**Kick-off memo: remote-controlled dancing robot**

Our toy-shop customers want a small dancing robot with lights and songs, as a gift for children from three up. We plan 100,000 a year.

**What it does**
- It dances on tables and hard floors: runs both ways and turns on the spot, left and right, at 0.1 to 0.2 m/s. It must not topple when a step stops or reverses.
- Its arms take different poses and keep them while it dances.
- It lights up and holds at least two minutes of sound.
- It obeys our existing handset, a 38 kHz infrared sender, from any side at 3 m.

**Limits**
- It shares our standard carton with the handset. With its arms down it may be 175 mm wide, 95 mm deep and 250 mm tall.
- Mass with cells: 450 g at most.
- Supply: 4.5 V from household AA cells, about 2.3 W while dancing, two hours of play on a set.
- Homes have hair, crumbs and dust. Nobody will clean or oil it.

**Safety**
- Our customers ask for the stricter EN 71-1 tests: 0.34 N·m of twist and 90 N of pull on what a child can grip, 110 N of pressure, and falls from 850 mm.
- EN 62115 applies to the cells: they may be reached only with a tool, and the fastener must stay with the toy.

**Cost**
- At most €6.50 ex works, without handset and cells.

**Who makes it**
We are a mid-sized toy maker with moulding, decorating and assembly halls. Regular suppliers cover sheet metal, wire, turned and headed parts, castings, rubber, foam, textiles, wood, circuit boards and motors.

---

## What the dance and the child ask

The child sets the strength and the dance sets the drive. I take 0.4 kg, so 3.9 N on the floor. The abuse cases are 90 N on a hand or foot, 0.34 N·m on an arm, and 110 N on the crown or through one wheel. I add 90 N sideways at a sole, because a child will use a leg as a handle.

A height of 220 mm leaves room for a carton tray.

## Two feet that steer

| Question | Chosen | Alternative | Why it loses |
|---|---|---|---|
| Turning | a motor in each foot | one motor, with a caster that swings in reverse | turns one way only |
| Motor place | upright in the shin | flat between front roller and last gear | 44.5 − 6 − 8.4 = 30 mm free; body and shaft need 34 |
| Arms | posed by hand, held by friction | motorised | two more motors and gear trains, against the cost limit |
| Hips | a bar through the pelvis | leg screwed to the torso's side | 6.9 N·m over a 12 mm seat pulls one screw with 570 N |
| Receiver | under a dome on the crown | behind the face | sees only forward |

## From 9,400 rpm to a dance step

A size 130 motor, rated 12,500 rpm at 6 V, runs at about 9,400 rpm on 4.5 V. A 22 mm tyre then needs 60:1 for 0.18 m/s. I get it with an 8-tooth pinion on a 30-tooth crown gear, then two stages of 8 to 32, all module 0.5. One spur stage fewer would give 0.7 m/s.

With the centre of mass taken at the seam of the body shells, the drive wheels carry 57% of the weight, 1.1 N each. A tyre skids at 1.1 N × 0.9 × 11 mm = 11 mN·m. With half lost in the gears, that asks 0.37 mN·m of the motor. Its constant is 6 V / 1,309 rad/s = 4.6 mN·m/A, so the driver's limit of 0.4 A gives 1.8.

A child pushing the toy would drive the gears backwards. A clutch in the last gear therefore slips at an estimated 28 mN·m one way and 40 the other. At 40, the last tooth pair carries 40/8 = 5 N, about 9 MPa with a form factor of 0.3.

The crown and middle gears turn on 2 mm steel pins and the output gear on the axle, in a closed, greased case. The worst axle load is 110 N on one wheel, 2.55 mm beyond the bearing: 280 N·mm / 0.785 mm³ = 357 MPa, so the axle is hardened.

The axle reaches equally far on both sides. One gear unit thus fits either foot, which saves a set of moulds.

## Keeping it on its feet

I expect the centre of mass near 95 mm high. The front rollers stand 25.5 mm ahead of it, so to topple forward it must rise 3.4 mm. A dead stop from 0.18 m/s can lift it v²/2g = 1.7 mm.

Backwards is worse, as the drive axle is only 19 mm behind. A hard start lifts the toes: 2 N of grip × 95 mm exceeds 3.9 N × 19 mm. A skid under each heel, 0.6 mm off the floor, catches it after about 2° and moves the tipping edge back to about 34 mm.

The rollers scrub sideways in a spin. At a friction of 0.3 that costs each drive wheel about 2.6 mN·m, well within its grip. Hard acetal suits them; a soft tyre there would fight the turn.

## Arms that hold a pose and take a twist

Each shoulder swings 45° both ways and lifts 40°. A squeezed O-ring on each axis holds the pose. A 15 g arm with its mass 40 mm out needs 6 mN·m; I expect 20 to 50 from the rings.

Stops take the twist. For the swing, a lug meets a torso web 7.2 mm out: 47 N on 4.2 mm² is 11 MPa. For the lift, the arm's neck meets the edges of the knuckle's mouth.

A 90 N pull along the arm bends the 8.6 mm hollow peg where it enters the torso: 75 N × 8.7 mm / 59 mm³ = 11 MPa. Its flange is trapped in the torso's seam.

## Hips and crown

The hip bar is a 12 × 12 mm box with 2 mm walls. With 90 N at floor level, 76.5 mm below, it sees 6,885/220 = 31 MPa sideways and 6,885/380 = 18 MPa fore and aft. Each end plugs through the inner leg half into the outer one, and one screw holds each leg to the bar's ear. The leg grips the bar over only 14 mm, so the same moment puts at least 6,885/14 = 490 N on its 1.3 mm socket walls. These must be worked out before release, and ribbed if too weak.

Pressure on the dome passes through its foot to the receiver board and its two screws, 55 N each. The board bends at about 60 MPa. That saves a bracket, but loads a board with solder joints. This stays open: the dome needs a bracket after all, unless the joints are shown to bear the strain.

## Cells, light and wires

Three AA cells lie across the back behind a door with three tongues. Its screw lifts into a pillar and stays there. A resettable fuse and the slide switch come before the main board. The supply has a plug of another pitch, so it fits no motor socket.

The main board sits behind the chest lens with its own lamp. A second board lights the eyes, and a 28 mm speaker faces backwards. Motor leads pass behind the hip bar; head leads rise through the oval neck, which also keeps the head from turning.

## Materials and processes

| Pieces | Material | Process | What it asks |
|---|---|---|---|
| Torso, head, arms, knuckles, legs, shoes, door, clamp, ear caps, pads, crown panel | ABS | injection moulding | mostly 1.6 mm walls, draft, halves that draw straight; slides for the door's slots |
| Hip bar | ABS | injection moulding | a slide at each end for the hollows |
| Visor, chest lens, dome | PC | injection moulding | pegs on visor and lens for heat staking |
| Gear cases, pinion, middle gear, clutch, wheels | acetal | injection moulding | gates clear of teeth and treads |
| Crown and output gears | PA6 | injection moulding | run against acetal |
| Tyre | TPE | injection moulding | stretched onto its rim |
| Drive axle | 23MnB4 | cold heading, hardening | one collar, stepped diameters |
| Contacts; springs | DC01; spring steel | stamping; coiling; nickel plating | tails bent over after fitting |
| Boards | FR4 | etched and placed | two screws each |

At 100,000 a year the moulds pay for themselves. Motors, speaker, switch, pins, O-rings and 39 screws are bought.

## Closing it up

1. Build the gear units, then close shoes and legs round them.
2. Close the arms and join them to their knuckles.
3. Screw the legs to the hip bar and lay it into the torso front, with lens, board and arms.
4. Plug in the leads and close the back.
5. Build the head round the neck; fit cells and door.

Screws hold all the body shells, so a repair reverses this order; the visor and chest lens are staked and stay in their shells. The supply and speaker leads have slack, so they can be plugged in with the shells open.

## Check against the brief

| Target | Verdict |
|---|---|
| 175 × 95 × 250 mm | met: about 154 × 82 × 220, arms down |
| 450 g | not shown: first budget 345 g, 400 g taken for the sums above; add up the pieces' masses and weigh samples |
| 0.1 to 0.2 m/s, turns both ways | 0.18 m/s unloaded; loaded speed to be tested |
| No toppling | a plain stop is safe by calculation, with 1.7 mm of lift against 3.4 mm forward and about 5 mm over the heel skids; an instant reversal could lift it 6.6 mm, more than the 3.4 mm it has, so the dance must pause between directions; to be tested |
| Arms keep their pose | to be tested, with ring wear |
| Lights, two minutes of sound | met: eyes and chest; 170 s |
| Handset from any side at 3 m | to be tested |
| 4.5 V, 2.3 W | 4.5 V met; 0.5 A expected, 2.25 W, to be measured |
| Two hours of play | about 1.5 Ah / 0.5 A = 3 h; to be tested |
| Hair and dust, no upkeep | closed, greased case without seals; to be tested |
| EN 71-1 twist, pull, pressure | worked stresses are below yield: 31 MPa against about 40 in ABS, 357 against over 600 in the hardened axle; leg sockets and the receiver board's solder joints not worked out yet; whole toy to be tested |
| 850 mm falls | to be tested |
| EN 62115 cell access | tool-only door with captive screw; to be tested |
| 100,000 a year | processes suit it; line rate to be tested |
| €6.50 | not costed, so quotes must be gathered before moulds are ordered; served by hand-posed arms, one gear unit for both feet and few slides |

Toes that lift on a hard start aren't settled: the main board must spread each start over more than 0.18/(9.81 × 19/95) = 0.09 s. Weak spots to watch in the tests: rollers that scrub in spins, and gear contact ratios of only about 1.2 with all play taken up.

design.py (build123d, millimetres) builds the pieces and their assembly, and ends with product, the parts list, where each made piece names the folder of its shop programs. Its other words: bodies: what moves as one, the first standing still; joins: how the copies of a body hold; joints: a tree, each at 0 in the pose drawn; stops: copies that meet at the end of a range; couples: gears, screws, belts and cables; rolls: how it runs on the floor; cables: drawn only; order: each copy with the way it comes from, and how far; show: about six seconds of the product at work; along: threaded on before the wire is fixed; yearly: how many are made in a year; spec: the ratings, loads, sizes and flows of such a product; drives: what moves each axis. Part 1 of 3:

FILE: design.py
"""Dancing toy robot 606-1: moulded half shells, a geared motor in each foot, arms set by hand.

A half shell is drawn across u and v, with its seam on w = 0 and its mould drawn off along +w.
It is a skin less a hollow; the hollow holds the room inside and all that lies behind the seam.
"""

import math
from bisect import bisect
from collections import namedtuple
from functools import cache
from itertools import accumulate

from build123d import *


# Mouldings
WALL = 1.6
PLAY = 0.2  # between moulded pieces
RELIEF, BOLD_RELIEF = 0.6, 0.9  # raised and sunk panels
DRAFT = 1
POD_DRAFT = 1.5
BOSS_DRAFT = 0.6
CORNER_R, ROOT_R = WALL / 2, WALL / 4  # inside corners between walls, and at the roots of ribs and small bosses
SHUT_OFF = 4  # the lean of faces on which the mould's halves meet
FAR = 45  # past every skin
LEAD_IN, LEAD_IN_ANGLE = 0.45, 30  # at the mouth of a bore
GATE_PIT_D, GATE_PIT_DEEP = 2.2, 0.5  # the mark of a pin gate lies in it, clear of all that runs

# Tapping screws and their bosses
Screw = namedtuple("Screw", "d length head head_high pilot boss floor")
LARGE = Screw(2.6, 8, 4.9, 2.16, 2.1, 5.5, 1.5)
SMALL = Screw(2.3, 6, 4.4, 1.91, 1.8, 4.8, 1.3)
HIP_SCREW = LARGE._replace(head=5.6, head_high=1.8)  # washer head
DOOR_SCREW = LARGE._replace(length=14)
WELL_WALL = 1.1
SPIGOT = 1  # a boss enters its well so far, and so locates the halves
BOARD_T = 1.2

# Head, about its centre: u across, v up
HEAD_Z = 174.3
HEAD_PROFILE = [(0, 39.5), (12, 39.1), (22, 37.9), (31, 35), (38, 30.6), (42, 26.4), (45.3, 21.2)]  # u, radius
CHEEK = [(41, 0), (41, 25), (42.3, 27.2, 0.4), (45, 24.6, 8), (46, 21.2), (46, 0)]  # the raised ring round each ear
EAR_R, EAR_FLANGE_R, EAR_FLANGE_T, EAR_U = 20.2, 21.4, 1.2, 42.6
EAR_RIBS_V, EAR_GATE_FLAT = 14, 20.8
EYE_U, EYE_R, VISOR_WAIST, VISOR_ROUND = 22, 18.5, 11.8, 0.8
EYE_BULGE_R, EYE_BULGE_W, EYE_TILT = 26, 40.2, 14
INSERT_PROUD, INSERT_WALL, INSERT_TRUE = 1, 1.7, 30  # visor and crown panel; their outlines hold so far from the centre
FLANGE_W, FLANGE_IN, FLANGE_T = 1.3, 1.7, 1.2  # the crown panel's flange behind the shell, and the thickness of the dome's flange
VISOR_SUNK, VISOR_LEDGE, VISOR_PAD_D = INSERT_WALL - INSERT_PROUD, 3, 6  # the visor lies on a ledge all round
VISOR_PEGS = [((0, side * 9.8), 34.6) for side in (1, -1)] + [((side * 38, 0), 24) for side in (1, -1)]  # place, and w of the pad that it is staked on
EYE_BOARD_SCREWS, EYE_BOARD_W = [(0, 17.6), (0, -17.6)], 25.5
MOUTH = [(15.5, -23.5, 1), (13.5, -29, 2), (0, -31.7, 25)]
BROW = [(0, 21.6), (17, 22.6, 20), (27.5, 28, 8), (32, 42), (31.2, 42), (26.8, 28.5, 8), (16.8, 23.4, 20), (0, 22.4)]
CROWN = [(0, -27.3), (20, -27.3, 18), (23.6, 0, 60), (20, 27.3, 18), (0, 27.3)]  # seen from above
CROWN_FOOT_V, CROWN_FOOT_W, CROWN_WALL = 22.6, 26.8, 2.1
LEDGE_V = CROWN_FOOT_V - 1.3  # the underside of the ribbed ledge that each foot stands on
CROWN_LEDGE = [(11.5, CROWN_FOOT_V - 0.1), (11.5, 18), (10.3, 18), (10.3, LEDGE_V), (7.2, LEDGE_V), (7.2, 16), (6, 16), (6, LEDGE_V)]
DOME_R, DOME_EDGE_V, DOME_TOP_V, DOME_FOOT_V = 13.3, 39.8, 45.7, 32
DOME_WALL, DOME_ROOT_R = 1.3, 0.6
CROWN_SCREWS_U = 17.7
HEAD_SCREWS = [(u, v) for u in (-29, 29) for v in (-23, 23)]
HEAD_BOSS_TIP = 6
SPEAKER_V, SPEAKER_W, SPEAKER_SCREWS_U, CLAMP_W = -5, 31.5, 19.5, 29.4
SPEAKER_SEAT_R = 0.7  # at the root of the speaker's seat
GRILLE_D, GRILLE_RINGS = 2.4, [(0, 1), (4.6, 6), (9.2, 12)]  # radius, holes
EYE_BOARD = (54, 16)
RECEIVER_BOARD = (42, 18)
SENSOR, SENSOR_LENS_R, SENSOR_LENS_AT, SENSOR_LEAD, SENSOR_PITCH = (5, 7, 2.8), 2, 4.2, 0.5, 2.54  # the infrared receiver's Minicast case
SENSOR_HIGH, SENSOR_PADS, SENSOR_HOLE_D = 6.8, -6.4, 0.9  # its bent leads hold it face up, above the crown panel's rim

# Torso: u across, v above the floor
TORSO = [(55, 5, 4.5, 4, 2.2), (57.5, 13.5, 13, 10, 2.3), (64, 23, 21.5, 16.5, 2.4), (75, 31.3, 27.5, 21, 2.5), (88, 35.6, 30.5, 23, 2.6),
         (103, 36.6, 31.3, 23, 2.7), (117, 35.8, 28.6, 22.5, 2.7), (127, 33.2, 23.6, 20.5, 2.8), (137, 26, 15.5, 15.5, 2.8)]  # v, half width, front, back, fullness
TORSO_TOP = 134
DECK_R = 2  # inside, where the top meets chest and back
YOKE = [(0, 124), (13.7, 125, 1), (18.3, 121.3, 1), (29, 124, 5), (42, 124), (42, 133), (17.3, 133), (15.5, 130.6, 1), (0, 128.6, 8)]
FLANK = [(42, 101), (27.5, 95, 9), (21.5, 86.5, 15), (14.5, 66.5, 30), (12.5, 50), (42, 50)]
STUD, STUD_R = (19.5, 126.5, 19.7), 3.2
NECK, NECK_FLANGE, NECK_FLANGE_T, NECK_HIGH = (13, 10), 1.8, 1.6, 5  # oval, so that the head can't turn
COLLAR = TORSO_TOP - HEAD_Z + 0.1, TORSO_TOP + NECK_HIGH - HEAD_Z - 0.1  # the head grips the neck between these heights
LENS = [(0, 121.2, 60), (23.5, 118, 6), (28, 104, 12), (7, 79.5, 11)]
LENS_PROUD, LENS_FLOOR = 0.9, 22.5
LENS_CHAMFER = CORNER_R - PLAY  # its foot clears the round corner of its pocket
LENSLET_PITCH, LENSLET_R, LENSLET_DEEP = 3, 2.2, 0.35
LENS_PEGS, PEG_D, PEG_HEAD = [(-19, 112.5), (19, 112.5), (0, 84.5)], 2.4, (4.2, 0.9)
LAMP_V, LAMP_HOLES = 103, [(5.5, 8), (9, 12)]  # radius, holes: the dots that glow behind the lens
MAIN_BOARD, MAIN_BOARD_W, MAIN_SCREWS_U = (46, 34), 14, 19
TORSO_SCREWS_HIGH, TORSO_SCREWS_LOW, TORSO_BOSS_TIP = [(-16, 125.5), (16, 125.5)], [(-11, 66), (11, 66)], 3.5
SHOULDER_SEAT = [(31.3, 111.5, 5), (39, 108.5), (46, 108.5), (46, 142), (22, 142), (22, 136.5), (31.3, 133, 6)]
HIP_SIDE = 27.5
HIP_RECESS = [(21.5, 48), (46, 48), (46, 100.8), (HIP_SIDE, 81, 2), (HIP_SIDE, 69, 2), (21.5, 64.6, 1)]

# Hips, about the bar's axis: u toward the back, v up
HIP_Z, HIP_SCREW_U, HIP_BOSS_R, HIP_SCOOP_D, HIP_CHEEK_R = 76.5, -12, 4.3, 9, 6
# A box of 12 x 12 x 2 has 220 mm3 in bending and 380 in torsion: 90 N at a sole is 31 MPa sideways, and 18 fore and aft.
BAR_HALF, BAR_WALL, BAR_CORNER, BAR_END, BAR_CHAMFER, BAR_PLAY = 6, 2, 2, 42, 0.6, 0.1
SOCKET_WALL, HIP_FLOOR, HIP_WALL = 1.3, 1.2, 2.8  # round the bar in a leg, under the bar's ear, and round the bar in the torso
WIRE_WAY_U, WIRE_WAY_HALF = 9.4, 1.5  # a notch behind the bar

# Battery bay for three IEC R6 (AA) cells
BAY_V, CELL_PITCH, CELL_W, BAY_FLOOR, BAY_RIM = 106.5, 14.9, 20.7, 13.4, 28.2
BAY_HALF_U, BAY_HALF_V, BOX_HALF_U = 26.4, 22.6, 29.7
CONTACT_U, CONTACT_T, CONTACT_WIDE, CONTACT_SLOT = 27.55, 0.3, 12, 0.7
CONTACT_DEEP, TAIL_WIDE, TAIL_PAD = 14.6, 3, 1.5  # an end contact's tail is bent over a pad, which holds its solder tag off the floor
BRIDGE_TAIL_AT, BRIDGE_TAIL_LONG, END_TAIL_AT, END_TAIL_LONG, TAG_END = -5, 4.8, (CONTACT_WIDE - TAIL_WIDE) / 2, 14.4, 1.5
DIMPLE_D, DIMPLE_HIGH = 2.6, 0.8  # it meets a cell's nub of 1 mm, or centres a spring
CELL_D, CELL_LONG = 14.3, 50.3
SPRING_D, SPRING_WIRE, SPRING_COILS, SPRING_FREE = 5.5, 0.5, 3, 8.5
SPRING_FITTED = 2 * CONTACT_U - DIMPLE_HIGH - CELL_LONG
DOOR_T, DOOR_SCREW_V, DOOR_COLLAR, DOOR_PILLAR_D, DOOR_CHAMBER_D = 2, 77.5, 0.8, 6, 3.2
DOOR_TONGUES, TONGUE_WIDE, TONGUE_LONG, LIP_T, LIP_OVER = (-17, 0, 17), 10, 3, 2.2, 2.4  # tongues and lip bear 270 N; the cells bring 130 there in a fall of 850 mm
PLINTH_V, PLINTH_W, PLINTH_T = 72.3, 22.5, 1.5
DOOR_SCREW_W = BAY_RIM + DOOR_T + DOOR_COLLAR
CAPTIVE_NECK = 1.85, DOOR_SCREW_W - PLINTH_W  # the door screw's plain neck: across, long. It lifts freely by 6.5, and leaves its boss after 5.5
SWITCH_AT, SWITCH_EARS, SWITCH_TRAVEL, SWITCH_LEVER = (-14, 78), 7.5, 3, 3
SWITCH_DEEP, SWITCH_TAG, SWITCH_COLLAR = 5.5, 3, 1.8
FUSE_D, FUSE_T, FUSE_PITCH, FUSE_LEAD, FUSE_AT = 7.4, 3, 5.1, 0.5, (-9.5, 88)

# Shoulder and arm, about the knuckle's centre: u outward, v up
SHOULDER_X, SHOULDER_Z = 40, 123
SWING, LIFT = 45, 40
LEFT_LIFTED = 4
KNUCKLE = [(11.7, -4), (11.5, 0), (11.1, 4.5), (9.8, 9), (6.8, 12.6), (2.5, 14.2)]  # radius, w
KNUCKLE_WALL, KNUCKLE_FLAT, PEG_WALL = 1.5, -8.4, 2.1
KNUCKLE_MARK = [(0.2, 3, 0.3), (-0.9, 3, 0.3), (-1.3, -2.5, 1), (-3.4, -5.5, 0.4), (-0.8, -6.8, 0.4), (0.7, -3, 1)]
KNUCKLE_CREASE, KNUCKLE_CREASE_W = 3.2, 10  # u, at that w: the crease runs through the mouth, and leans like a shut-off
PEG_R, PEG_BORE_R, PEG_FLANGE_R, PEG_FLANGE_U, PEG_RING_U = 4.3, 2.1, 6, (-12.8, -10.6), -15.6
LUG_R, STOP_V = 8.2, 0.5  # the swing's stop: a sector on the peg, whose face meets a web so far above the axis
RING_BORE, RING_CORD, RING_SEAT_R, RING_ROOT_R = 7, 1.5, 4.8, 3.55  # O-rings that give both shoulder axes their friction
POST_END, POST_BOSS_D, POST_ROOT = 4, 6, 11.8  # the hinge post reaches so far past the seam, to its boss; both root in a thicker wall
POST_SPIGOT_D, POST_CHAMFER, KEY_U = 4.2, 0.45, (-17, -15.4)  # the halves are located in the post's end, and clocked in the peg's bore
EYE_HALF, EYE_HUB_R, EYE_SHROUD_R, EYE_SHROUD = 6, 6, 9, (-124, 86)
NECK_ANGLES, ARM_CLEAR_R = (-84, 36), 11.9
UPPER_ARM = [(0.5, -6.5, 4.5, 6, 8, 2.4), (1.5, -11.5, 14, 5.3, 10.5, 2.4), (3.5, -15.5, 24, -1, 12.5, 2.5), (5.5, -19.5, 31, -9, 13.4, 2.6),
             (7.8, -23.5, 33.2, -17.5, 13.4, 2.7), (12, -29.5, 32, -27, 12, 2.7)]  # inner edge, outer edge, depth, fullness
ELBOW = [(0, -28.2), (0, -60), (45, -60), (45, -22.8)]  # the upper arm ends at this outline
ARM_STRIPE = [(11.3, -16.3, 0.8), (12.3, -19.2, 0.8), (30, -14, 1.5), (26, -7, 1.5)]
ARM_GROOVE = [(2, -16.5), (11, -21.7, 5), (38, -16.6), (38, -17.5), (10.8, -22.6, 5), (2, -17.5)]
ARM_CUFF = [(2, -19.8), (11, -24.3, 5), (38, -19.6), (38, -32), (2, -32)]
FIST_U = 24
FIST = [(7, -22), (7.6, -25.5), (10.9, -29.8), (12.3, -37), (11.3, -44), (8, -49.5)]  # radius, v
PAD_U, PAD_TOP, PAD_BOTTOM, PAD_CORNER, PAD_TABS = 27.8, -28.8, -45, 3.5, 3.5
PAD = [(PAD_U, PAD_TOP, PAD_CORNER), (PAD_U, PAD_BOTTOM, PAD_CORNER), (FAR, PAD_BOTTOM), (FAR, PAD_TOP)]
PAD_SEAM = 0.25  # the fine groove that carries the arm's seam down the pad
FINGER_W = 6.3
FINGERS = [((26.5, -49.3), 3.6, (22, -56)), ((13.3, -44.5), 3.3, (11, -52))]  # root, its radius, tip: forefinger and thumb
ARM_SCREWS = [(20, -13), (22, -37)]

# Leg and shoe, about the floor under the leg's seam: u toward the back, v up
LEG_X = 35
BOOT = [(0, -42.5, 37.3, 24, 2.55, 3.2), (8, -44, 39, 25, 2.55, 3.2), (17, -42.3, 38.5, 24.8, 2.45, 3.2), (26, -34.8, 35.8, 22.8, 2.35, 3),
        (33, -26, 32.3, 20.3, 2.25, 2.7), (41, -19.5, 26, 17.6, 2.3, 2.5), (50, -14.3, 18, 13.8, 2.4, 2.4), (58, -12.6, 15.2, 12.1, 2.4, 2.4),
        (66, -11.8, 13, 11.1, 2.3, 2.3), (76, -13, 13.2, 12.4, 2.3, 2.3), (83.7, -10.5, 10.5, 9.6, 2.2, 2.2), (88, -4.5, 4.5, 4, 2.1, 2.1)]  # v, front, back, half width, fullness before and behind
SHOE_ROWS, SHOE_INSET, SHOE_WALL = 7, 2, 1.7
HEM = [(-50, -5), (50, -5), (50, 34), (26, 31, 4), (23.5, 19, 12), (15, 9.3, 10), (-6, 7.8, 2), (-11, 19, 25), (-18, 29.5, 15), (-28, 37.5), (-50, 37.5)]  # the shin ends at this outline
SHIN_BAND = [(-32, 50), (-15, 39.5, 15), (-8.5, 29, 20), (-2.8, 14, 8), (0, 5), (-32, 5)]
KNEE_CUFF = [(-20, 51.5), (22, 51.5), (22, 63.8), (-20, 63.8)]
KNEE_PAD = [(-9, 53.5, 2), (9.5, 53.5, 2), (9.5, 62, 2), (-9, 62, 2)]
SHIN_PANEL = [(2.5, 49, 1), (-0.3, 29.5, 1), (7, 32.8, 10), (16.5, 31.5, 1), (11.5, 49, 1)]
VENTS = [((-12.5, 38), (-8, 40.3)), ((-9.3, 34.3), (-5.6, 36.3)), ((16, 44), (19.5, 43)), ((18.5, 40.3), (22, 39.3)), ((20.5, 36.5), (24, 35.5))]
VENT_WIDE = 1.3
LEG_SCREWS = [(-13.5, 38.5), (0, 63.8)]
SOLE = 2
SKID, SKID_HALF = [(31.3, 3), (31.3, 0.6, 1), (34.8, 0.6, 1), (34.8, 3)], 4  # under the heel: the robot can rock back by only 2 degrees
SHOE_RIM, RIM_PADS_U, RIM_PADS_W = 33.5, (-7, 22), 11  # the leg stands on the shoe's rim by pads
SHOE_TOP = [(-40, 36.3), (-19, 36.3), (-17.8, SHOE_RIM), (50, SHOE_RIM), (50, 60), (-40, 60)]
TOE_CAP = [(-50, 13.5), (-28, 15.8, 40), (-15, 20, 12), (-9, 30), (-9, 45), (-50, 45)]
WELT = [(-50, -5), (-14, -5), (-20, 5.5, 2), (-50, 5.5)]  # below it the sole is set back round the toe
DISC_AT, DISC_R, DISC_W, DISC_DOME_R, DISC_TILT = (6.5, 21), 9.3, 26.3, 30, 11
DISC_VEE = [(-5.3, -7), (-0.9, 0.8, 0.8), (1.7, 0.8, 0.8), (4, -7.3), (2.9, -7.6), (0.9, -0.3), (-0.3, -0.3), (-4.3, -7.5)]
DISC_DIMPLES = [(0.3, 3.3), (-4.2, -0.7), (4.6, -0.7)]
TOE_SCREW, HEEL_SCREW = (-36, 7), (30, 24)
SHOE_SCREWS = [TOE_SCREW, HEEL_SCREW]
TOE_TIE_HIGH = 2.5  # the toe's well is joined to sole and wall up to so far above its axis
HEEL_TIE_LONG, HEEL_TIE_WIDE, HEEL_TIE_ANGLE = 3.2, 4, 22  # joins the heel's boss to the wall, square to it

# Foot drive, in the leg's u and v, and w along the axles
# With all play taken up the spur centres open by 0.12 and 0.16, and the crown's mesh by 0.12: the contact ratios are then 1.23, 1.16 and 1.18.
# Teeth, pins and journals are greased before the case is shut.
MODULE, PINION, CROWN_TEETH, WHEEL_TEETH, SHIFT = 0.5, 8, 30, 32, 0.5  # 3.75 x 4 x 4 = 60 to 1
BACKLASH = 0.09  # it comes off the wheels' teeth
PINION_ROOT_R, PINION_TIP_R, WHEEL_ROOT_R, WHEEL_TIP_R, CROWN_RADII = 1.5, 2.7, 7.1, 8.35, (7.2, 7.7, 8.2)
CROWN_TIP_W, CROWN_ROOT_W, CROWN_DISC_T, CROWN_BACK = -1.68, -2.85, 1.2, -4.6  # the crown's hub lies on its thrust boss, where the teeth push it
TYRE_D, TYRE_WIDE, RIM_D, WHEEL_W = 22, 5, 17, 9.5
CROWN_AT, AXLE_AT = (2.3, 14.1), (19, TYRE_D / 2)
CENTRES = MODULE * (PINION + WHEEL_TEETH) / 2
SPAN_WAY = math.atan2(AXLE_AT[1] - CROWN_AT[1], AXLE_AT[0] - CROWN_AT[0])
SPAN_BEND = math.acos(math.dist(CROWN_AT, AXLE_AT) / 2 / CENTRES)
MIDDLE_AT = (CROWN_AT[0] + CENTRES * math.cos(SPAN_WAY + SPAN_BEND), CROWN_AT[1] + CENTRES * math.sin(SPAN_WAY + SPAN_BEND))
GEAR_BACK, GEAR_FRONT, MIDDLE_BACK, OUTPUT_FRONT, MIDDLE_FACE, END_PLAY = -4.4, 5.8, -1.1, 2.7, (3.1, 5.3), 0.2
CLUTCH_FACE, CLUTCH_ARM, CUP_R, CUP_D = (-3.9, 1.2), 110, 5.35, 13.8
DETENTS, DETENT_DEEP, DETENT_RAMPS = 12, 0.4, (-23, 6)  # the ramps' ends, in degrees from the crest
PIN_D, PIN_LONG, PIN_HOLE, GEAR_BORE, PRESS_FIT = 2, 16, 2.02, 2.1, 0.05
AXLE_LONG, AXLE_SEAT_D, AXLE_SEAT_END, AXLE_COLLAR_D, AXLE_COLLAR_T = 27, 2.5, 0.7, 3.6, 0.8
GEAR_GATE, IDLER_GATE = (3.8, 0), (3.4, 0)
MOTOR_V, MOTOR_SHAFT_LONG, PINION_FROM, PINION_LONG = 27.8, 9, 2.4, 7.5
MOTOR_D, MOTOR_FLATS, MOTOR_LONG, MOTOR_BOSS_D, MOTOR_TAB_U, MOTOR_TAB_HIGH = 20.1, 15.1, 25, 6.1, 6.6, 3
CASE = [(-14.3, 4.1, 3.5), (9.3, 4.1, 2), (13.2, 1, 3), (25, 1, 6), (29.1, 5.3, 5), (29.1, 15, 5), (21.6, 33, 3.5), (0, 33, 2), (-8.4, 28, 2), (-8.4, 20, 2), (-14.3, 11, 3.5)]
CASE_HALF, CASE_WALL, TOWER_LID = 9, 1.25, 1.4
TOWER_TOP = MOTOR_V + MOTOR_LONG + PLAY + TOWER_LID
CASE_CORNER_R = 0.6  # inside; the outside is one wall more
CASE_SCREWS, CASE_PEGS, CASE_PEG_D = [(-10.4, 8.1), (17.6, 29)], [(-6, 12.5), (21.5, 26)], 3.6
CASE_TIE = [(16, 29), (19.2, 29), (19.2, 32.5), (16, 32.5)]  # joins the cover's upper boss to the wall
CASE_CORING, CASE_CORING_W = [(12.3, 27.8, 0.6), (13.8, 27.8, 0.6), (13.8, 31.8, 0.6), (12.3, 31.8, 0.6)], 5.6  # in the base, between the motor and the upper well
PIN_CHAMFER, CAPACITOR_LEAD = 0.2, 0.5
IDLER_D, IDLER_WIDE, IDLER_WEB, IDLER_PIN_LONG = 12, 6, 1.4, 30
IDLER_AT = (-25.5, IDLER_D / 2)

# Speaker, 28 x 5
SPEAKER_D, SPEAKER_H, SPEAKER_RIM, SPEAKER_RIM_H, SPEAKER_TRAY, SPEAKER_FLOOR, SPEAKER_CUP, SPEAKER_SHEET = 28, 5, 2, 0.6, 2.6, 22, 13.5, 0.5
SPEAKER_NIP = 0.15  # the clamp squeezes its gasket so far
SPEAKER_TAGS_R = (SPEAKER_FLOOR + SPEAKER_CUP) / 4

# Wiring: JST PH sockets on the boards, and a JST XH for the supply, so that its plug fits no motor's socket
WIRE_D, SOCKET_PITCH, RECEIVER_SOCKET = 0.9, {"PH": 2, "XH": 2.5}, 4.5
SOCKETS = {"supply": (-16, -12.4, 2, "XH"), "Left motor": (4.5, -13, 2, "PH"), "Right motor": (13.5, -13, 2, "PH"),
           "head": (-13, 14, 4, "PH"), "receiver": (-3, 14, 3, "PH")}  # place on the main board, pins, series
EYE_SOCKETS = {"head": (5, 0, 4), "speaker": (-6, 0, 2)}  # on the back of the eye board


# ---------------------------------------------------------------- outlines and bodies

def both(corners):
    """A whole outline from its right half; corners on the centre line with no radius drop out."""
    right = [c for c in corners if c[0] or len(c) > 2]
    return right + [(-c[0], *c[1:]) for c in right[::-1] if c[0]]


def flipped(corners, side):
    return [(side * c[0], *c[1:]) for c in corners]


def oblong(u0, u1, v0, v1, r=0):
    return [(u0, v0, r), (u1, v0, r), (u1, v1, r), (u0, v1, r)]


def sector(first, last, r, steps=4):
    return [(0, 0)] + [tuple(Vector(r, 0).rotate(Axis.Z, first + (last - first) * k / steps))[:2] for k in range(steps + 1)]


def outline(corners, grow=0):
    """A closed wire through corners (u, v) or (u, v, radius), moved outward by grow."""
    points = [Vector(c[0], c[1]) for c in corners]
    hand = math.copysign(1, sum(a.cross(b).Z for a, b in zip(points, points[1:] + points[:1])))
    turns = []
    for k, (point, corner) in enumerate(zip(points, corners)):
        into, out = (point - points[k - 1]).normalized(), (points[(k + 1) % len(points)] - point).normalized()
        bend = math.atan2(into.cross(out).Z, into.dot(out))
        point += (into + out).cross(Vector(0, 0, hand)) * (grow / (1 + into.dot(out)))
        r = max(corner[2] + grow * math.copysign(1, hand * bend), 0.2) if len(corner) > 2 and corner[2] else 0
        reach = r * abs(math.tan(bend / 2))
        turns.append((point - into * reach, point + (out - into).normalized() * (r / math.cos(bend / 2) - r), point + out * reach) if r else (point,))
    edges = []
    for turn, following in zip(turns, turns[1:] + turns[:1]):
        edges += [Edge.make_three_point_arc(*turn)] if len(turn) > 1 else []
        edges.append(Edge.make_line(turn[-1], following[0]))
    return Wire(edges)


def slab(corners, start=-8, end=FAR, grow=0, draft=0, at=Plane.XY):
    """An outline carried along w from start to end. It has its size on w = 0, and widens with w by draft."""
    wires = [outline(corners, grow + w * math.tan(math.radians(draft))).transform_shape(at.offset(w).reverse_transform) for w in (start, end)]
    return Solid.make_loft(wires, ruled=True) if draft else Solid.extrude(Face(wires[0]), at.z_dir * (end - start))


def post(spot, start, end, d, draft=BOSS_DRAFT, at=Plane.XY):
    """A round post, d across at start, that widens toward end by draft."""
    base = Plane(at.from_local_coords((*spot, start)), z_dir=at.z_dir * math.copysign(1, end - start))
    long = abs(end - start)
    return Solid.make_cone(d / 2, d / 2 + long * math.tan(math.radians(draft)), long, base) if draft else Solid.make_cylinder(d / 2, long, base)


def lead_in(spot, mouth, way, d):
    """The cone at the mouth of a bore that runs from there along w (way = 1) or against it (-1)."""
    return post(spot, mouth + way * LEAD_IN, mouth - way * 0.1, d, LEAD_IN_ANGLE)


def gate_pit(spot, face, way=-1):
    return post(spot, face + way * GATE_PIT_DEEP, face - way * 0.1, GATE_PIT_D - 0.4, 20)


def lens_peg(spot, root, under, staked):
    """A peg that passes a wall whose back lies at under: with its staked head, or as it is moulded."""
    across, high = PEG_HEAD
    end = post(spot, under, under - high, across, 0) if staked else post(spot, under, under - high * (across / PEG_D) ** 2, PEG_D, -BOSS_DRAFT)
    return [post(spot, under, root, PEG_D), end]


def spun(profile, axis):
    """A profile in u and v, turned about an axis in that plane; its join lies behind the seam."""
    face = Face(profile if isinstance(profile, Wire) else outline(profile))
    side = math.copysign(1, axis.direction.cross(face.center() - axis.position).Z)
    return Solid.revolve(face.rotate(axis, -90 * side), 360, axis)


def turned(profile):
    """A profile of radii and heights, turned about w."""
    return Solid.revolve(Face(profile if isinstance(profile, Wire) else outline(profile)).rotate(Axis.X, 90).rotate(Axis.Z, 180), 360, Axis.Z)


def curved(points, inset, foot, count=13):
    """A smooth profile through points, moved inward by inset and closed to the axis on which foot(point) lies."""
    curve = Edge.make_spline([Vector(p) for p in points])
    middle = curve.position_at(0.5)
    hand = math.copysign(1, curve.tangent_at(0.5).cross(Vector(0, 0, 1)).dot(foot(middle) - middle))
    moved = [curve.position_at(k / (count - 1)) + curve.tangent_at(k / (count - 1)).cross(Vector(0, 0, hand * inset)) for k in range(count)]
    ends = [moved[-1], foot(moved[-1]), foot(moved[0]), moved[0]]
    return Wire([Edge.make_spline(moved), *(Edge.make_line(a, b) for a, b in zip(ends, ends[1:]))])


def spread(points, count):
    """Points at even steps along a chain of points."""
    run = [0, *accumulate((b - a).length for a, b in zip(points, points[1:]))]
    spots = [(min(bisect(run, s := run[-1] * k / count), len(points) - 1), s) for k in range(count + 1)]
    return [points[i - 1] + (points[i] - points[i - 1]) * ((s - run[i - 1]) / (run[i] - run[i - 1])) for i, s in spots]


def blended(rows, count):
    """Rows at even steps on smooth curves through the given ones."""
    steps = [max(math.dist(a[:2], b[:2]), math.dist(a[2:4], b[2:4])) for a, b in zip(rows, rows[1:])]
    knots = [0, *accumulate(steps)]
    rates = [[(q - p) / h for p, q in zip(a, b)] for a, b, h in zip(rows, rows[1:], steps)]
    slopes = [[(p * k + q * h) / (h + k) for p, q in zip(a, b)] for a, b, h, k in zip(rates, rates[1:], steps, steps[1:])]
    slopes = [[2 * p - q for p, q in zip(rates[0], slopes[0])], *slopes, [2 * p - q for p, q in zip(rates[-1], slopes[-1])]]
    for i in range(count):
        k = min(bisect(knots, s := knots[-1] * i / (count - 1)), len(steps)) - 1
        t, h = (s - knots[k]) / steps[k], steps[k]
        yield [(1 + 2 * t) * (1 - t) ** 2 * a + t * (1 - t) ** 2 * h * p + t * t * (3 - 2 * t) * b + t * t * (t - 1) * h * q
               for a, b, p, q in zip(rows[k], rows[k + 1], slopes[k], slopes[k + 1])]


def pod(rows, count, inset=0):
    """A sculpted half body, lofted through count arches. A row gives an arch's two feet on the seam, its depth and its fullness
    (2 is an ellipse; two numbers if its ends differ). Arches and ends lean by the draft, and run on a little behind the seam."""
    lean, net, normals = math.tan(math.radians(POD_DRAFT)), [], []
    run = Vector(rows[-1][:2]) + Vector(rows[-1][2:4]) - Vector(rows[0][:2]) - Vector(rows[0][2:4])
    for i, (u0, v0, u1, v1, depth, *full) in enumerate(blended(rows, count)):
        middle, half = Vector(u0 + u1, v0 + v1) / 2, Vector(u1 - u0, v1 - v0) / 2
        way = half.cross(Vector(0, 0, 1)).normalized()
        up = Vector(0, 0, 1) + way * (math.copysign(lean, way.dot(run)) * (1 - 2 * i / (count - 1)))
        arch = []
        for k in range(201):
            turn, power = k * math.pi / 200, 2 / full[-(k < 100)]
            w = depth * abs(math.sin(turn)) ** power
            arch.append(middle + half * (math.copysign(abs(math.cos(turn)) ** power, math.cos(turn)) * (1 - lean * w / half.length)) + up * w)
        arch = spread(arch, 12)
        step, slant = (arch[1] - arch[0]).length, half.normalized() * lean
        net.append([arch[0] + (slant - up) * step, *arch, arch[-1] - (slant + up) * step])
        normals.append(up.cross(half).normalized())

    def facing(i, j):
        return (net[min(i + 1, count - 1)][j] - net[max(i - 1, 0)][j]).cross(net[i][min(j + 1, 14)] - net[i][max(j - 1, 0)]).normalized()

    inward = -math.copysign(1, facing(count // 2, 7).Z) * inset
    net = [[p + facing(i, j) * inward for j, p in enumerate(arch)] for i, arch in enumerate(net)]
    for i in (0, -1):
        centre = sum(net[i], Vector()) / len(net[i])
        net[i] = [p - normals[i] * (p - centre).dot(normals[i]) for p in net[i]]
    return Solid.make_loft([Wire([Edge.make_spline(arch, parameters=list(range(len(arch)))), Edge.make_line(arch[-1], arch[0])]) for arch in net])


def behind():
    """All that lies behind the seam."""
    return Solid.make_box(400, 400, 60, Plane((-200, -200, -60)))


def shell(skin, hollow):
    with BuildPart() as half:
        add(skin)
        add(hollow, mode=Mode.SUBTRACT)
    return half.part


def fresh_corners(builder):
    """The edges in which the last feature meets the body, as far as they reach past the seam."""
    return [edge for edge in builder.edges(Select.NEW) if max((edge @ t).Z for t in (0, 0.5, 1)) > 0.5]


def round_end(solid, end, radius):
    """A slab or post whose lower (0) or upper (-1) end has a round edge."""
    return solid.fillet(radius, solid.faces().sort_by(Axis.Z)[end].edges())


def other_hand(part):
    return mirror(part, about=Plane.YZ)


def ring_of(radius, count, centre):
    return [(centre[0] + radius * math.cos(math.tau * k / count), centre[1] + radius * math.sin(math.tau * k / count)) for k in range(count)]


# A screwed joint: a boss with a pilot hole in one half, whose tip lies at w = tip, and a well for the head in the other.

def bosses(screw, spots, tip):
    return [post(spot, tip, FAR, screw.boss) for spot in spots]


def pilots(screw, spots, tip, end):
    return [post(spot, tip - 0.5, end, screw.pilot, -BOSS_DRAFT) for spot in spots]


def wells(screw, spots, tip):
    return [post(spot, screw.floor - tip, FAR, screw.head + 0.6) for spot in spots]


def well_walls(screw, spots, tip):
    return [post(spot, -tip - SPIGOT, FAR, screw.head + 0.6 + 2 * WELL_WALL) for spot in spots]


def well_floors(screw, spots, tip):
    cup, hole = screw.boss / 2 + PLAY / 2, screw.d / 2 + 0.15
    profile = [(0, -SPIGOT - 0.5), (cup + 0.15, -SPIGOT - 0.5), (cup, 0), (hole, 0), (hole, screw.floor), (0, screw.floor)]
    return [Pos(*spot, -tip) * turned(profile) for spot in spots]


# ---------------------------------------------------------------- head

@cache
def head_body(inset=0):
    profile = [(-u, r) for u, r in HEAD_PROFILE[:0:-1]] + HEAD_PROFILE
    return spun(curved(profile, inset, lambda p: Vector(p.X, 0), 17), Axis.X)


def visor_slab(grow, draft=-BOSS_DRAFT):
    """The goggle outline, two circles and a hollow waist, carried through the face. It widens forward by draft."""
    waist = (EYE_U ** 2 + VISOR_WAIST ** 2 - EYE_R ** 2) / (2 * (EYE_R - VISOR_WAIST))
    wires = []
    for w in (12, FAR):
        out = grow + (w - INSERT_TRUE) * math.tan(math.radians(draft))
        u, v, _ = Vector(EYE_U, 0) + Vector(-EYE_U, VISOR_WAIST + waist).normalized() * (EYE_R + out)
        wires.append(Wire([Edge.make_three_point_arc(*((side * a, side * b, w) for a, b in arc))
                           for side in (1, -1) for arc in (((u, v), (EYE_U + EYE_R + out, 0), (u, -v)), ((u, -v), (0, -VISOR_WAIST - out), (-u, -v)))]))
    return Solid.make_loft(wires, ruled=True)


UPRIGHT = Plane((0, 0, 0), x_dir=(1, 0, 0), z_dir=(0, 1, 0))  # outlines seen from above, carried up along v


def crown_slab(grow):
    return slab(both(CROWN), -15, 20, grow, -BOSS_DRAFT, UPRIGHT.offset(INSERT_TRUE))


def oval(grow, start, end):
    """The neck's section, carried up along v between two drafted ends."""
    base = Plane((0, start - 1, 0), x_dir=(1, 0, 0), z_dir=(0, 1, 0))
    neck = Solid.extrude(Face(Wire(Edge.make_ellipse(NECK[0] + grow, NECK[1] + grow, base))), (0, end - start + 2, 0))
    return neck & slab(oblong(-30, 30, start, end), -20, 20, draft=-BOSS_DRAFT)


@cache
def head_half(front):
    ear_lip = EAR_U + EAR_FLANGE_T + PLAY
    ear_seat = [(36, 0), (36, EAR_FLANGE_R + 0.3), (ear_lip - 0.1, EAR_FLANGE_R + 0.3, PLAY), (ear_lip, EAR_R + PLAY), (50, EAR_R + PLAY), (50, 0)]
    speaker = 0, SPEAKER_V
    clamp_screws = [(side * SPEAKER_SCREWS_U, SPEAKER_V) for side in (1, -1)]
    with BuildPart() as skin:
        add(head_body())
        add([spun(flipped(CHEEK, side), Axis.X) for side in (1, -1)])
        add(oval(2, COLLAR[0], COLLAR[1] - 0.3))
        if front:
            add([slab(both(lines), -1 if lines is BROW else 15) - head_body(RELIEF) for lines in (MOUTH, BROW)], mode=Mode.SUBTRACT)
            add([visor_slab(PLAY, BOSS_DRAFT) - head_body(VISOR_SUNK), *(post(spot, pad - 1, FAR, PEG_D + PLAY) for spot, pad in VISOR_PEGS)], mode=Mode.SUBTRACT)
        else:
            add(wells(LARGE, HEAD_SCREWS, HEAD_BOSS_TIP), mode=Mode.SUBTRACT)
    with BuildPart() as hollow:
        add(head_body(WALL) & slab(oblong(0.1 - EAR_U, EAR_U - 0.1, -50, 50), -20, draft=-BOSS_DRAFT))
        if front:  # the back of the visor's ledge runs out to the ears, between their ribs
            temples = slab(oblong(-EAR_U, EAR_U, -EAR_RIBS_V, EAR_RIBS_V), 12, draft=BOSS_DRAFT)
            add(visor_slab(PLAY + WALL, BOSS_DRAFT) + temples - head_body(VISOR_SUNK + WALL), mode=Mode.SUBTRACT)
        add([spun(flipped(ear_seat, side), Axis.X) for side in (1, -1)])
        for side in (1, -1):  # ribs behind the ear's flange
            add([slab(flipped(oblong(37.5, EAR_U - PLAY, v - 0.6, v + 0.6), side), 12, draft=BOSS_DRAFT, grow=-0.1) for v in (EAR_RIBS_V, -EAR_RIBS_V)], mode=Mode.SUBTRACT)
        add(slab(oblong(-FAR, FAR, -FAR, COLLAR[1]), -1, draft=BOSS_DRAFT), mode=Mode.SUBTRACT)  # the collar's floor runs out into the shell
        add(oval(PLAY, -50, -30))
        add(crown_slab(PLAY))
        add(slab(both(CROWN_LEDGE), -1, 15, draft=BOSS_DRAFT, at=Plane.XY.offset(CROWN_FOOT_W)), mode=Mode.SUBTRACT)
        fillet(fresh_corners(hollow), ROOT_R)
        add(behind())
        if front:
            add(visor_slab(-VISOR_LEDGE))
            add([post(spot, pad, FAR, VISOR_PAD_D) for spot, pad in VISOR_PEGS], mode=Mode.SUBTRACT)
            add(bosses(LARGE, HEAD_SCREWS, HEAD_BOSS_TIP) + bosses(LARGE, EYE_BOARD_SCREWS, EYE_BOARD_W), mode=Mode.SUBTRACT)
            add(pilots(LARGE, HEAD_SCREWS, HEAD_BOSS_TIP, 24.6) + pilots(LARGE, EYE_BOARD_SCREWS, EYE_BOARD_W, 33.2))
        else:
            add(well_walls(LARGE, HEAD_SCREWS, HEAD_BOSS_TIP), mode=Mode.SUBTRACT)
            fillet(fresh_corners(hollow), CORNER_R)
            add(well_floors(LARGE, HEAD_SCREWS, HEAD_BOSS_TIP))
            bore, clear = SPEAKER_D / 2 + PLAY, SPEAKER_D / 2 - 1.2
            seat = [(bore + 0.1, CLAMP_W + 0.3), (bore + 1.2, CLAMP_W + 0.3), (bore + 1.4, FAR), (clear - 0.3, FAR), (clear, SPEAKER_W), (bore, SPEAKER_W, PLAY)]
            add(Pos(speaker) * turned(seat), mode=Mode.SUBTRACT)
            fillet(fresh_corners(hollow), SPEAKER_SEAT_R)
            add(bosses(SMALL, clamp_screws, CLAMP_W), mode=Mode.SUBTRACT)
            add(pilots(SMALL, clamp_screws, CLAMP_W, 35.3))
            add([post(spot, 34, FAR, GRILLE_D, -DRAFT) for radius, count in GRILLE_RINGS for spot in ring_of(radius, count, speaker)])
    return skin.part, hollow.part


def make_head_front():
    return shell(*head_half(True))


def make_head_rear():
    return shell(*head_half(False))


def eye_bulge(side, inset):
    """The low lens over an eye."""
    centre = Vector(side * EYE_U, 0, EYE_BULGE_W) - Vector(0, 0, EYE_BULGE_R).rotate(Axis.Y, side * EYE_TILT)
    return (Pos(centre) * Rot(90, 0, -90) * Solid.make_sphere(EYE_BULGE_R - inset)) & post((side * EYE_U, 0), 25, FAR, 2 * (EYE_R - inset) - 2, 0)


def make_visor(staked=True):
    """A push goes through its rim into the head's ledge. Its pegs pass through the ledge and are staked behind it."""
    with BuildPart() as room:
        add(head_body(VISOR_SUNK))
        add([eye_bulge(side, INSERT_WALL) for side in (1, -1)])
    with BuildPart() as visor:
        add(head_body(-INSERT_PROUD) & visor_slab(0))
        fillet(visor.faces().filter_by(GeomType.REVOLUTION).sort_by(Axis.Z)[-1].edges(), VISOR_ROUND)
        add([eye_bulge(side, 0) for side in (1, -1)])
        add(room.part, mode=Mode.SUBTRACT)
        add([piece & head_body(0) for spot, pad in VISOR_PEGS for piece in lens_peg(spot, FAR, pad, staked)])
    return visor.part


def make_crown_panel():
    screws = [(side * CROWN_SCREWS_U, 0) for side in (1, -1)]
    with BuildPart() as room:
        add([head_body(FLANGE_IN + WALL), post((0, 0), 0, CROWN_FOOT_V + 2 * PLAY, 2 * FAR, 0, UPRIGHT)])
        add(head_body(CROWN_WALL - INSERT_PROUD) & crown_slab(-CROWN_WALL))
        add(post((0, 0), DOME_FOOT_V + FLANGE_T, FAR, 2 * DOME_R + 2.8, DRAFT, UPRIGHT), mode=Mode.SUBTRACT)  # collar that the dome's flange bears on
        add([post(spot, DOME_FOOT_V, FAR, SMALL.boss, at=UPRIGHT) for spot in screws], mode=Mode.SUBTRACT)
        add([slab(oblong(-9, 9, w - 0.6, w + 0.6), 0, 15, draft=BOSS_DRAFT, at=UPRIGHT.offset(CROWN_FOOT_V)) for w in (CROWN_FOOT_W, -CROWN_FOOT_W)], mode=Mode.SUBTRACT)
        add(post((0, 0), DOME_FOOT_V, FAR, 2 * (DOME_R + PLAY) + 0.1, -BOSS_DRAFT, UPRIGHT))
        add(post((0, 0), DOME_FOOT_V + FLANGE_T + DOME_ROOT_R, DOME_FOOT_V + FLANGE_T - 0.1, 2 * DOME_R + PLAY, 40, UPRIGHT))  # leads the dome in, and clears its root
        add([post(spot, DOME_FOOT_V - 0.5, 37.8, SMALL.pilot, -BOSS_DRAFT, UPRIGHT) for spot in screws])
    with BuildPart() as panel:
        add(head_body(-INSERT_PROUD) & crown_slab(0))
        add(head_body(FLANGE_IN) & crown_slab(FLANGE_W))
        add(room.part, mode=Mode.SUBTRACT)
    return panel.part


def make_crown_dome():
    """Its inside is matt, and scatters the handset's beam from every side onto the receiver."""
    edge, top, wall = DOME_EDGE_V - DOME_FOOT_V, DOME_TOP_V - DOME_FOOT_V, DOME_WALL
    with BuildPart() as dome:
        with BuildSketch(Plane.XZ) as section:
            with BuildLine():
                Polyline((DOME_R - wall - 0.1, edge - 0.7), (DOME_R - wall, 0), (DOME_R + 1.4, 0), (DOME_R + 1.4, FLANGE_T), (DOME_R, FLANGE_T), (DOME_R - 0.1, edge))
                TangentArc((0, top), (DOME_R - 0.1, edge), tangent=(1, 0))
                TangentArc((0, top - wall), (DOME_R - wall - 0.1, edge - 0.7), tangent=(1, 0))
                Line((0, top), (0, top - wall))
            make_face()
            for corner, radius in (((DOME_R, FLANGE_T), DOME_ROOT_R), ((DOME_R - wall, 0), DOME_ROOT_R + FLANGE_T), ((DOME_R - wall, edge), wall)):
                fillet(section.vertices().sort_by_distance(corner)[0], radius)
        revolve(axis=Axis.Z)
    return dome.part


def make_ear_cap():
    outside = [(EAR_FLANGE_R, 0), (EAR_FLANGE_R, EAR_FLANGE_T), (EAR_R, EAR_FLANGE_T), (EAR_R - 0.1, 4.6, 0.8), (14.8, 8.2, 25), (8.6, 10)]
    button = [(8.2, 12.5, 0.6), (5.6, 12.5, 0.3), (5.4, 11), (3.4, 11), (3.2, 12.3, 0.4), (0, 12.3)]
    inside = [(0, 9.7), (6.4, 9.7, 1), (7.6, 8.6), (14.1, 6.7, 23), (EAR_R - 1.6, 3.7, 0.8), (EAR_R - 1.5, 0)]
    with BuildPart() as cap:
        with BuildSketch(Plane.XZ):
            make_face(outline(outside + button + inside).edges())
        revolve(axis=Axis.Z)
        add(slab(oblong(EAR_GATE_FLAT, FAR, -EAR_R, EAR_R), -1, 2, draft=DRAFT), mode=Mode.SUBTRACT)  # leaves room for the gate's mark
    return cap.part


def make_speaker_clamp():
    bore = SPEAKER_D - 2.6
    with BuildPart() as clamp:
        with BuildSketch():
            Circle(SPEAKER_D / 2 + 1)
            SlotCenterToCenter(2 * SPEAKER_SCREWS_U, 6.5)
        extrude(amount=-SMALL.floor)
        with BuildSketch():  # the ring that presses on the speaker's rim
            Circle(SPEAKER_D / 2 - 0.1)
        extrude(amount=SPEAKER_W + SPEAKER_NIP - SPEAKER_RIM_H - SPEAKER_SHEET - CLAMP_W)
        Hole(bore / 2)
        with GridLocations(2 * SPEAKER_SCREWS_U, 0, 2, 1):
            Hole(SMALL.d / 2 + 0.15)
    return clamp.part


def board(corners, holes, screw, lead_holes=()):
    with BuildPart() as bare:
        add(slab(corners, 0, BOARD_T))
        with Locations(*holes):
            Hole(screw.d / 2 + 0.2)
        for spot in lead_holes:
            add(post(spot, 0, BOARD_T, SENSOR_HOLE_D, 0), mode=Mode.SUBTRACT)
    return bare.part


MAIN_BOARD_EDGE = oblong(-MAIN_BOARD[0] / 2, MAIN_BOARD[0] / 2, -MAIN_BOARD[1] / 2, MAIN_BOARD[1] / 2, 1.5)
MAIN_BOARD_HOLES = [(side * MAIN_SCREWS_U, 0) for side in (1, -1)]
EYE_BOARD_EDGE = both([(4.5, -21, 1.5), (4.5, -EYE_BOARD[1] / 2, 1.5), (EYE_BOARD[0] / 2, -EYE_BOARD[1] / 2, 1.5),
                       (EYE_BOARD[0] / 2, EYE_BOARD[1] / 2, 1.5), (4.5, EYE_BOARD[1] / 2, 1.5), (4.5, 21, 1.5)])
RECEIVER_BOARD_EDGE = oblong(-RECEIVER_BOARD[0] / 2, RECEIVER_BOARD[0] / 2, -RECEIVER_BOARD[1] / 2, RECEIVER_BOARD[1] / 2, 3)
RECEIVER_BOARD_HOLES = [(side * CROWN_SCREWS_U, 0) for side in (1, -1)]
SENSOR_HOLES = [(k * SENSOR_PITCH, SENSOR_PADS) for k in (-1, 0, 1)]


def make_main_board():
    return board(MAIN_BOARD_EDGE, MAIN_BOARD_HOLES, SMALL)


def make_eye_board():
    return board(EYE_BOARD_EDGE, EYE_BOARD_SCREWS, LARGE)


def make_receiver_board():
    return board(RECEIVER_BOARD_EDGE, RECEIVER_BOARD_HOLES, SMALL, SENSOR_HOLES)


# ---------------------------------------------------------------- torso

@cache
def torso_body(front, inset=0):
    return pod([(-half, v, half, v, ahead if front else back, full) for v, half, ahead, back, full in TORSO], 14, inset)


SIDEWAYS = Plane((0, 0, 0), x_dir=(0, 1, 0), z_dir=(1, 0, 0))  # outlines in v and w, carried along u
BAY_BOTTOM, BAY_TOP = BAY_V - BAY_HALF_V, BAY_V + BAY_HALF_V
# Contacts: side of the bay, middle height, width. Each end plate is one cell wide, each bridge two.
END_CONTACTS = [(side, BAY_V + side * CELL_PITCH, CONTACT_WIDE) for side in (1, -1)]
BRIDGES = [(side, BAY_V - side * CELL_PITCH / 2, CONTACT_WIDE + CELL_PITCH) for side in (1, -1)]
END_TAILS = [(side, v - side * END_TAIL_AT) for side, v, _ in END_CONTACTS]
BRIDGE_TAILS = [(side, v - side * BRIDGE_TAIL_AT) for side, v, _ in BRIDGES]


def tongue_slots(end):
    """The slots for the door's tongues, through the top of the battery box."""
    return [slab(oblong(u - TONGUE_WIDE / 2 - PLAY, u + TONGUE_WIDE / 2 + PLAY, BAY_TOP - 0.6, end), BAY_RIM - 0.1, BAY_RIM + DOOR_T + PLAY) for u in DOOR_TONGUES]


def hip_window(front, side):
    """The halves shut on the hip bar's flats, and their leaning sides centre it. Behind the bar is the way in for the motor's wires."""
    def window(half, deep):
        return slab(flipped(oblong(23, 33, HIP_Z - half, HIP_Z + half), side), -1, deep, draft=-SHUT_OFF)

    seat = window(BAR_HALF + 0.3, BAR_HALF)
    return seat if front else seat + window(WIRE_WAY_HALF + 0.5, WIRE_WAY_U)


def peg_bearing(side):
    return post((SHOULDER_Z, 0), side * 28, side * 36, 2 * PEG_R + PLAY + 0.1, 0, SIDEWAYS)


def cell_bay():
    """The bay, with a grooved seat for each contact in its end walls and ridges between the cells."""
    deep, middle = BAY_RIM - BAY_FLOOR, CONTACT_U + CONTACT_T / 2
    rim = Plane.XY.offset(BAY_RIM)
    with BuildPart() as bay:
        add(slab(oblong(-BAY_HALF_U, BAY_HALF_U, BAY_BOTTOM, BAY_TOP), -deep, 5, 0.1, BOSS_DRAFT, rim))
        fillet(bay.edges() - bay.faces().sort_by(Axis.Z)[-1].edges(), CORNER_R)
        for side, v, wide in END_CONTACTS + BRIDGES:
            lip, wall, half = middle - CONTACT_SLOT / 2, middle + CONTACT_SLOT / 2, wide / 2 + PLAY
            seat = [(25, v - half + 1.2), (lip, v - half + 1.2), (lip, v - half), (wall, v - half), (wall, v + half), (lip, v + half), (lip, v + half - 1.2), (25, v + half - 1.2)]
            add(slab(flipped(seat, side), -deep, 1, 0, BOSS_DRAFT, rim))
        for v in (BAY_V - CELL_PITCH / 2, BAY_V + CELL_PITCH / 2):
            ridge = [(v - 0.8, BAY_FLOOR - 1), (v + 0.8, BAY_FLOOR - 1), (v + 0.5, BAY_FLOOR + 3.5), (v - 0.5, BAY_FLOOR + 3.5)]
            add(slab(ridge, -20, 20, at=SIDEWAYS), mode=Mode.SUBTRACT)
            fillet(fresh_corners(bay), ROOT_R)
    return bay.part

@cache
def torso_half(front):
    sides, screws = (1, -1), TORSO_SCREWS_HIGH + TORSO_SCREWS_LOW
    above, neck_top = oblong(-50, 50, TORSO_TOP, 150), TORSO_TOP + NECK_HIGH
    recesses = [flipped(recess, side) for recess in (SHOULDER_SEAT, HIP_RECESS) for side in sides]
    box = oblong(-BOX_HALF_U, BOX_HALF_U, BAY_BOTTOM - WALL, BAY_TOP + LIP_T, 2.5)
    plinth = oblong(-BOX_HALF_U + 1, BOX_HALF_U - 1, PLINTH_V, BAY_BOTTOM + 2, 2.5)
    rim, door_pilot, floor_back = Plane.XY.offset(BAY_RIM), DOOR_SCREW_W - DOOR_SCREW.length - 0.8, BAY_FLOOR - WALL
    ring, stop = SHOULDER_X + PEG_RING_U, SHOULDER_Z + STOP_V
    foot = SHOULDER_Z - 8 if front else END_TAILS[0][1] + TAIL_WIDE / 2 + 1.2  # behind, a contact's tail passes under the web
    webs = [slab(flipped(oblong(ring - 0.9, ring + 0.9, foot, 140, CORNER_R * front), side), -12, draft=BOSS_DRAFT) for side in sides]  # they carry the friction rings
    with BuildPart() as headroom:  # all above the shoulders, but the neck
        add(slab(above, -12, draft=DRAFT))
        add([oval(0, TORSO_TOP - 1, neck_top + 1), oval(NECK_FLANGE, neck_top, neck_top + NECK_FLANGE_T)], mode=Mode.SUBTRACT)
        fillet(headroom.edges(Select.NEW), ROOT_R)
    with BuildPart() as skin:
        add(torso_body(front))
        add([torso_body(front, -BOLD_RELIEF) & slab(panel, -2, draft=-BOSS_DRAFT) for panel in (both(YOKE), FLANK, flipped(FLANK, -1))])
        add(oval(NECK_FLANGE + 1, TORSO_TOP - 1, neck_top + NECK_FLANGE_T + 1))
        add(headroom.part, mode=Mode.SUBTRACT)
        if front:
            with Locations(*[Location((side * STUD[0], *STUD[1:]), (90, 0, -90)) for side in sides]):
                Sphere(STUD_R)
            add(round_end(slab(both(LENS), 0, 15, PLAY, DRAFT, Plane.XY.offset(LENS_FLOOR)), 0, CORNER_R), mode=Mode.SUBTRACT)
        else:
            add(slab(box, 3 - BAY_RIM, 0, 0, -BOSS_DRAFT, rim))
            add(slab(oblong(-BAY_HALF_U + 1, BAY_HALF_U - 1, BAY_TOP - 1, BAY_TOP + LIP_T), 0, DOOR_T + PLAY + LIP_OVER, 0, -BOSS_DRAFT, rim))  # lip over the door's tongues
            add(slab(plinth, 5 - PLINTH_W, 0, 0, -DRAFT, Plane.XY.offset(PLINTH_W)))
            cove = [(-1, -1), (-1, -0.02), (0, -0.02, CORNER_R), (0, 1), (1, 1), (1, -1)]  # between the plinth and the battery box
            add(Pos(0, BAY_BOTTOM - WALL, PLINTH_W) * slab(cove, -BAY_HALF_U, BAY_HALF_U, at=SIDEWAYS))
            add(cell_bay(), mode=Mode.SUBTRACT)
            add([*wells(LARGE, TORSO_SCREWS_LOW, TORSO_BOSS_TIP), *(w & slab(box, -8, BAY_FLOOR + 1) for w in wells(LARGE, TORSO_SCREWS_HIGH, TORSO_BOSS_TIP))], mode=Mode.SUBTRACT)
            add([post((0, DOOR_SCREW_V), PLINTH_W + 0.5, door_pilot, LARGE.pilot, -BOSS_DRAFT), *tongue_slots(140)], mode=Mode.SUBTRACT)
        add([slab(recess, -12, draft=DRAFT) for recess in recesses], mode=Mode.SUBTRACT)
    with BuildPart() as hollow:
        add(torso_body(front, WALL))
        add(slab(above, -12, grow=WALL, draft=DRAFT), mode=Mode.SUBTRACT)
        fillet(fresh_corners(hollow), DECK_R)
        if front:
            add([round_end(slab(both(LENS), -WALL, 15, PLAY + WALL, DRAFT, Plane.XY.offset(LENS_FLOOR)), 0, CORNER_R + WALL), *webs], mode=Mode.SUBTRACT)
            fillet(fresh_corners(hollow), CORNER_R)
        else:
            add(slab(box, -BAY_RIM - 1, BAY_FLOOR - BAY_RIM, -WALL - 0.2, -BOSS_DRAFT, rim))
            add(round_end(slab(plinth, 2 - PLINTH_W, -PLINTH_T, -WALL, -DRAFT, Plane.XY.offset(PLINTH_W)), -1, CORNER_R))
            add(slab(oblong(-BOX_HALF_U, BOX_HALF_U, BAY_BOTTOM - WALL, 140), floor_back, grow=-0.1, draft=BOSS_DRAFT), mode=Mode.SUBTRACT)
            fillet(fresh_corners(hollow), CORNER_R)
            add(webs, mode=Mode.SUBTRACT)
            add(bosses(LARGE, [(0, DOOR_SCREW_V)], door_pilot - 1.2), mode=Mode.SUBTRACT)
            add([slab(flipped(oblong(CONTACT_U - 3.2, CONTACT_U, v - TAIL_WIDE / 2, v + TAIL_WIDE / 2), side), floor_back - TAIL_PAD, BAY_FLOOR) for side, v in END_TAILS], mode=Mode.SUBTRACT)
        add([slab(recess, -12, grow=WALL, draft=DRAFT) for recess in recesses], mode=Mode.SUBTRACT)
        add(oval(-WALL, TORSO_TOP - 5, 150))
        for side in sides:  # the shoulder's bearing, the seat of its friction ring, and the web that stops its lug
            add(slab(flipped(oblong(ring, 33, stop, stop + WALL), side), PEG_FLANGE_R + 0.3, grow=-0.1, draft=BOSS_DRAFT), mode=Mode.SUBTRACT)
            if front:  # its roots are round, but for the corner that the lug comes up to
                lug_corner = (side * (SHOULDER_SEAT[0][0] - WALL), stop, LUG_R)
                fillet([edge for edge in fresh_corners(hollow) if edge.center().Z > PEG_FLANGE_R + 1 and edge.distance_to(lug_corner) > ROOT_R], ROOT_R)
            add(post((SHOULDER_Z, 0), side * (ring - 2), side * (ring + 2), 2 * RING_SEAT_R, 0, SIDEWAYS))
            add(slab(flipped(oblong(HIP_SIDE - HIP_WALL, 33, HIP_Z - BAR_HALF - 2.5, HIP_Z + BAR_HALF + 2), side), -1, draft=DRAFT), mode=Mode.SUBTRACT)
            add([peg_bearing(side), hip_window(front, side)])
            add(slab(flipped(oblong(NECK[0] + 0.1, NECK[0] + 3, TORSO_TOP - 0.5, TORSO_TOP + 1), side), -1, 2.2))  # clears the head's gate mark
        add(behind())
        if front:
            board_screws = [(u, LAMP_V) for u, _ in MAIN_BOARD_HOLES]
            add(bosses(LARGE, screws, TORSO_BOSS_TIP) + bosses(SMALL, board_screws, MAIN_BOARD_W), mode=Mode.SUBTRACT)
            add(pilots(LARGE, TORSO_SCREWS_HIGH, TORSO_BOSS_TIP, 20.5) + pilots(LARGE, TORSO_SCREWS_LOW, TORSO_BOSS_TIP, 17.5) + pilots(SMALL, board_screws, MAIN_BOARD_W, LENS_FLOOR - 1.2))
            holes = [((0, LAMP_V), 6.2), *((spot, PEG_D + PLAY) for spot in LENS_PEGS), *((spot, 1.6) for r, count in LAMP_HOLES for spot in ring_of(r, count, (0, LAMP_V)))]
            add([post(spot, LENS_FLOOR - 3, LENS_FLOOR + 1, d, 0) for spot, d in holes])
        else:
            add(well_walls(LARGE, screws, TORSO_BOSS_TIP), mode=Mode.SUBTRACT)
            fillet(fresh_corners(hollow), ROOT_R)
            add(well_floors(LARGE, screws, TORSO_BOSS_TIP))
            u, v = SWITCH_AT
            reach = (SWITCH_TRAVEL + SWITCH_LEVER) / 2 + 0.5
            add(slab(oblong(u - reach, u + reach, v - SWITCH_LEVER / 2 - 0.5, v + SWITCH_LEVER / 2 + 0.5, 0.5), PLINTH_W - 3, PLINTH_W + 1))
            add([post((u + side * SWITCH_EARS, v), PLINTH_W - 3, PLINTH_W + 1, 2.3, 0) for side in sides])
            add([slab(flipped(oblong(CONTACT_U - 0.9, CONTACT_U + CONTACT_T + 0.05, v - TAIL_WIDE / 2 - 0.3, v + TAIL_WIDE / 2 + 0.3), side), floor_back - 2, BAY_FLOOR)
                 for side, v in END_TAILS + BRIDGE_TAILS])
    return skin.part, hollow.part


def make_torso_front():
    return shell(*torso_half(True))


def make_torso_rear():
    return shell(*torso_half(False))


def lenslets():
    """Shallow round dimples in the inside of the chest lens, in rows clear of its rim and its pegs."""
    inside, field = torso_body(True, WALL - LENS_PROUD), Face(outline(both(LENS), -3.2))
    spots = [(place.position.X, place.position.Y + LAMP_V) for place in GridLocations(LENSLET_PITCH, LENSLET_PITCH, 17, 15)]
    spots = [spot for spot in spots if field.is_inside(spot) and all(math.dist(spot, peg) > PEG_D + 1 for peg in LENS_PEGS)]
    hits = [max(inside.find_intersection_points(Axis(spot, (0, 0, 1))), key=lambda hit: hit[0].Z) for spot in spots]
    return [Pos(on - normal * (LENSLET_R - LENSLET_DEEP)) * Rot(90, 0, -90) * Solid.make_sphere(LENSLET_R) for on, normal in hits]
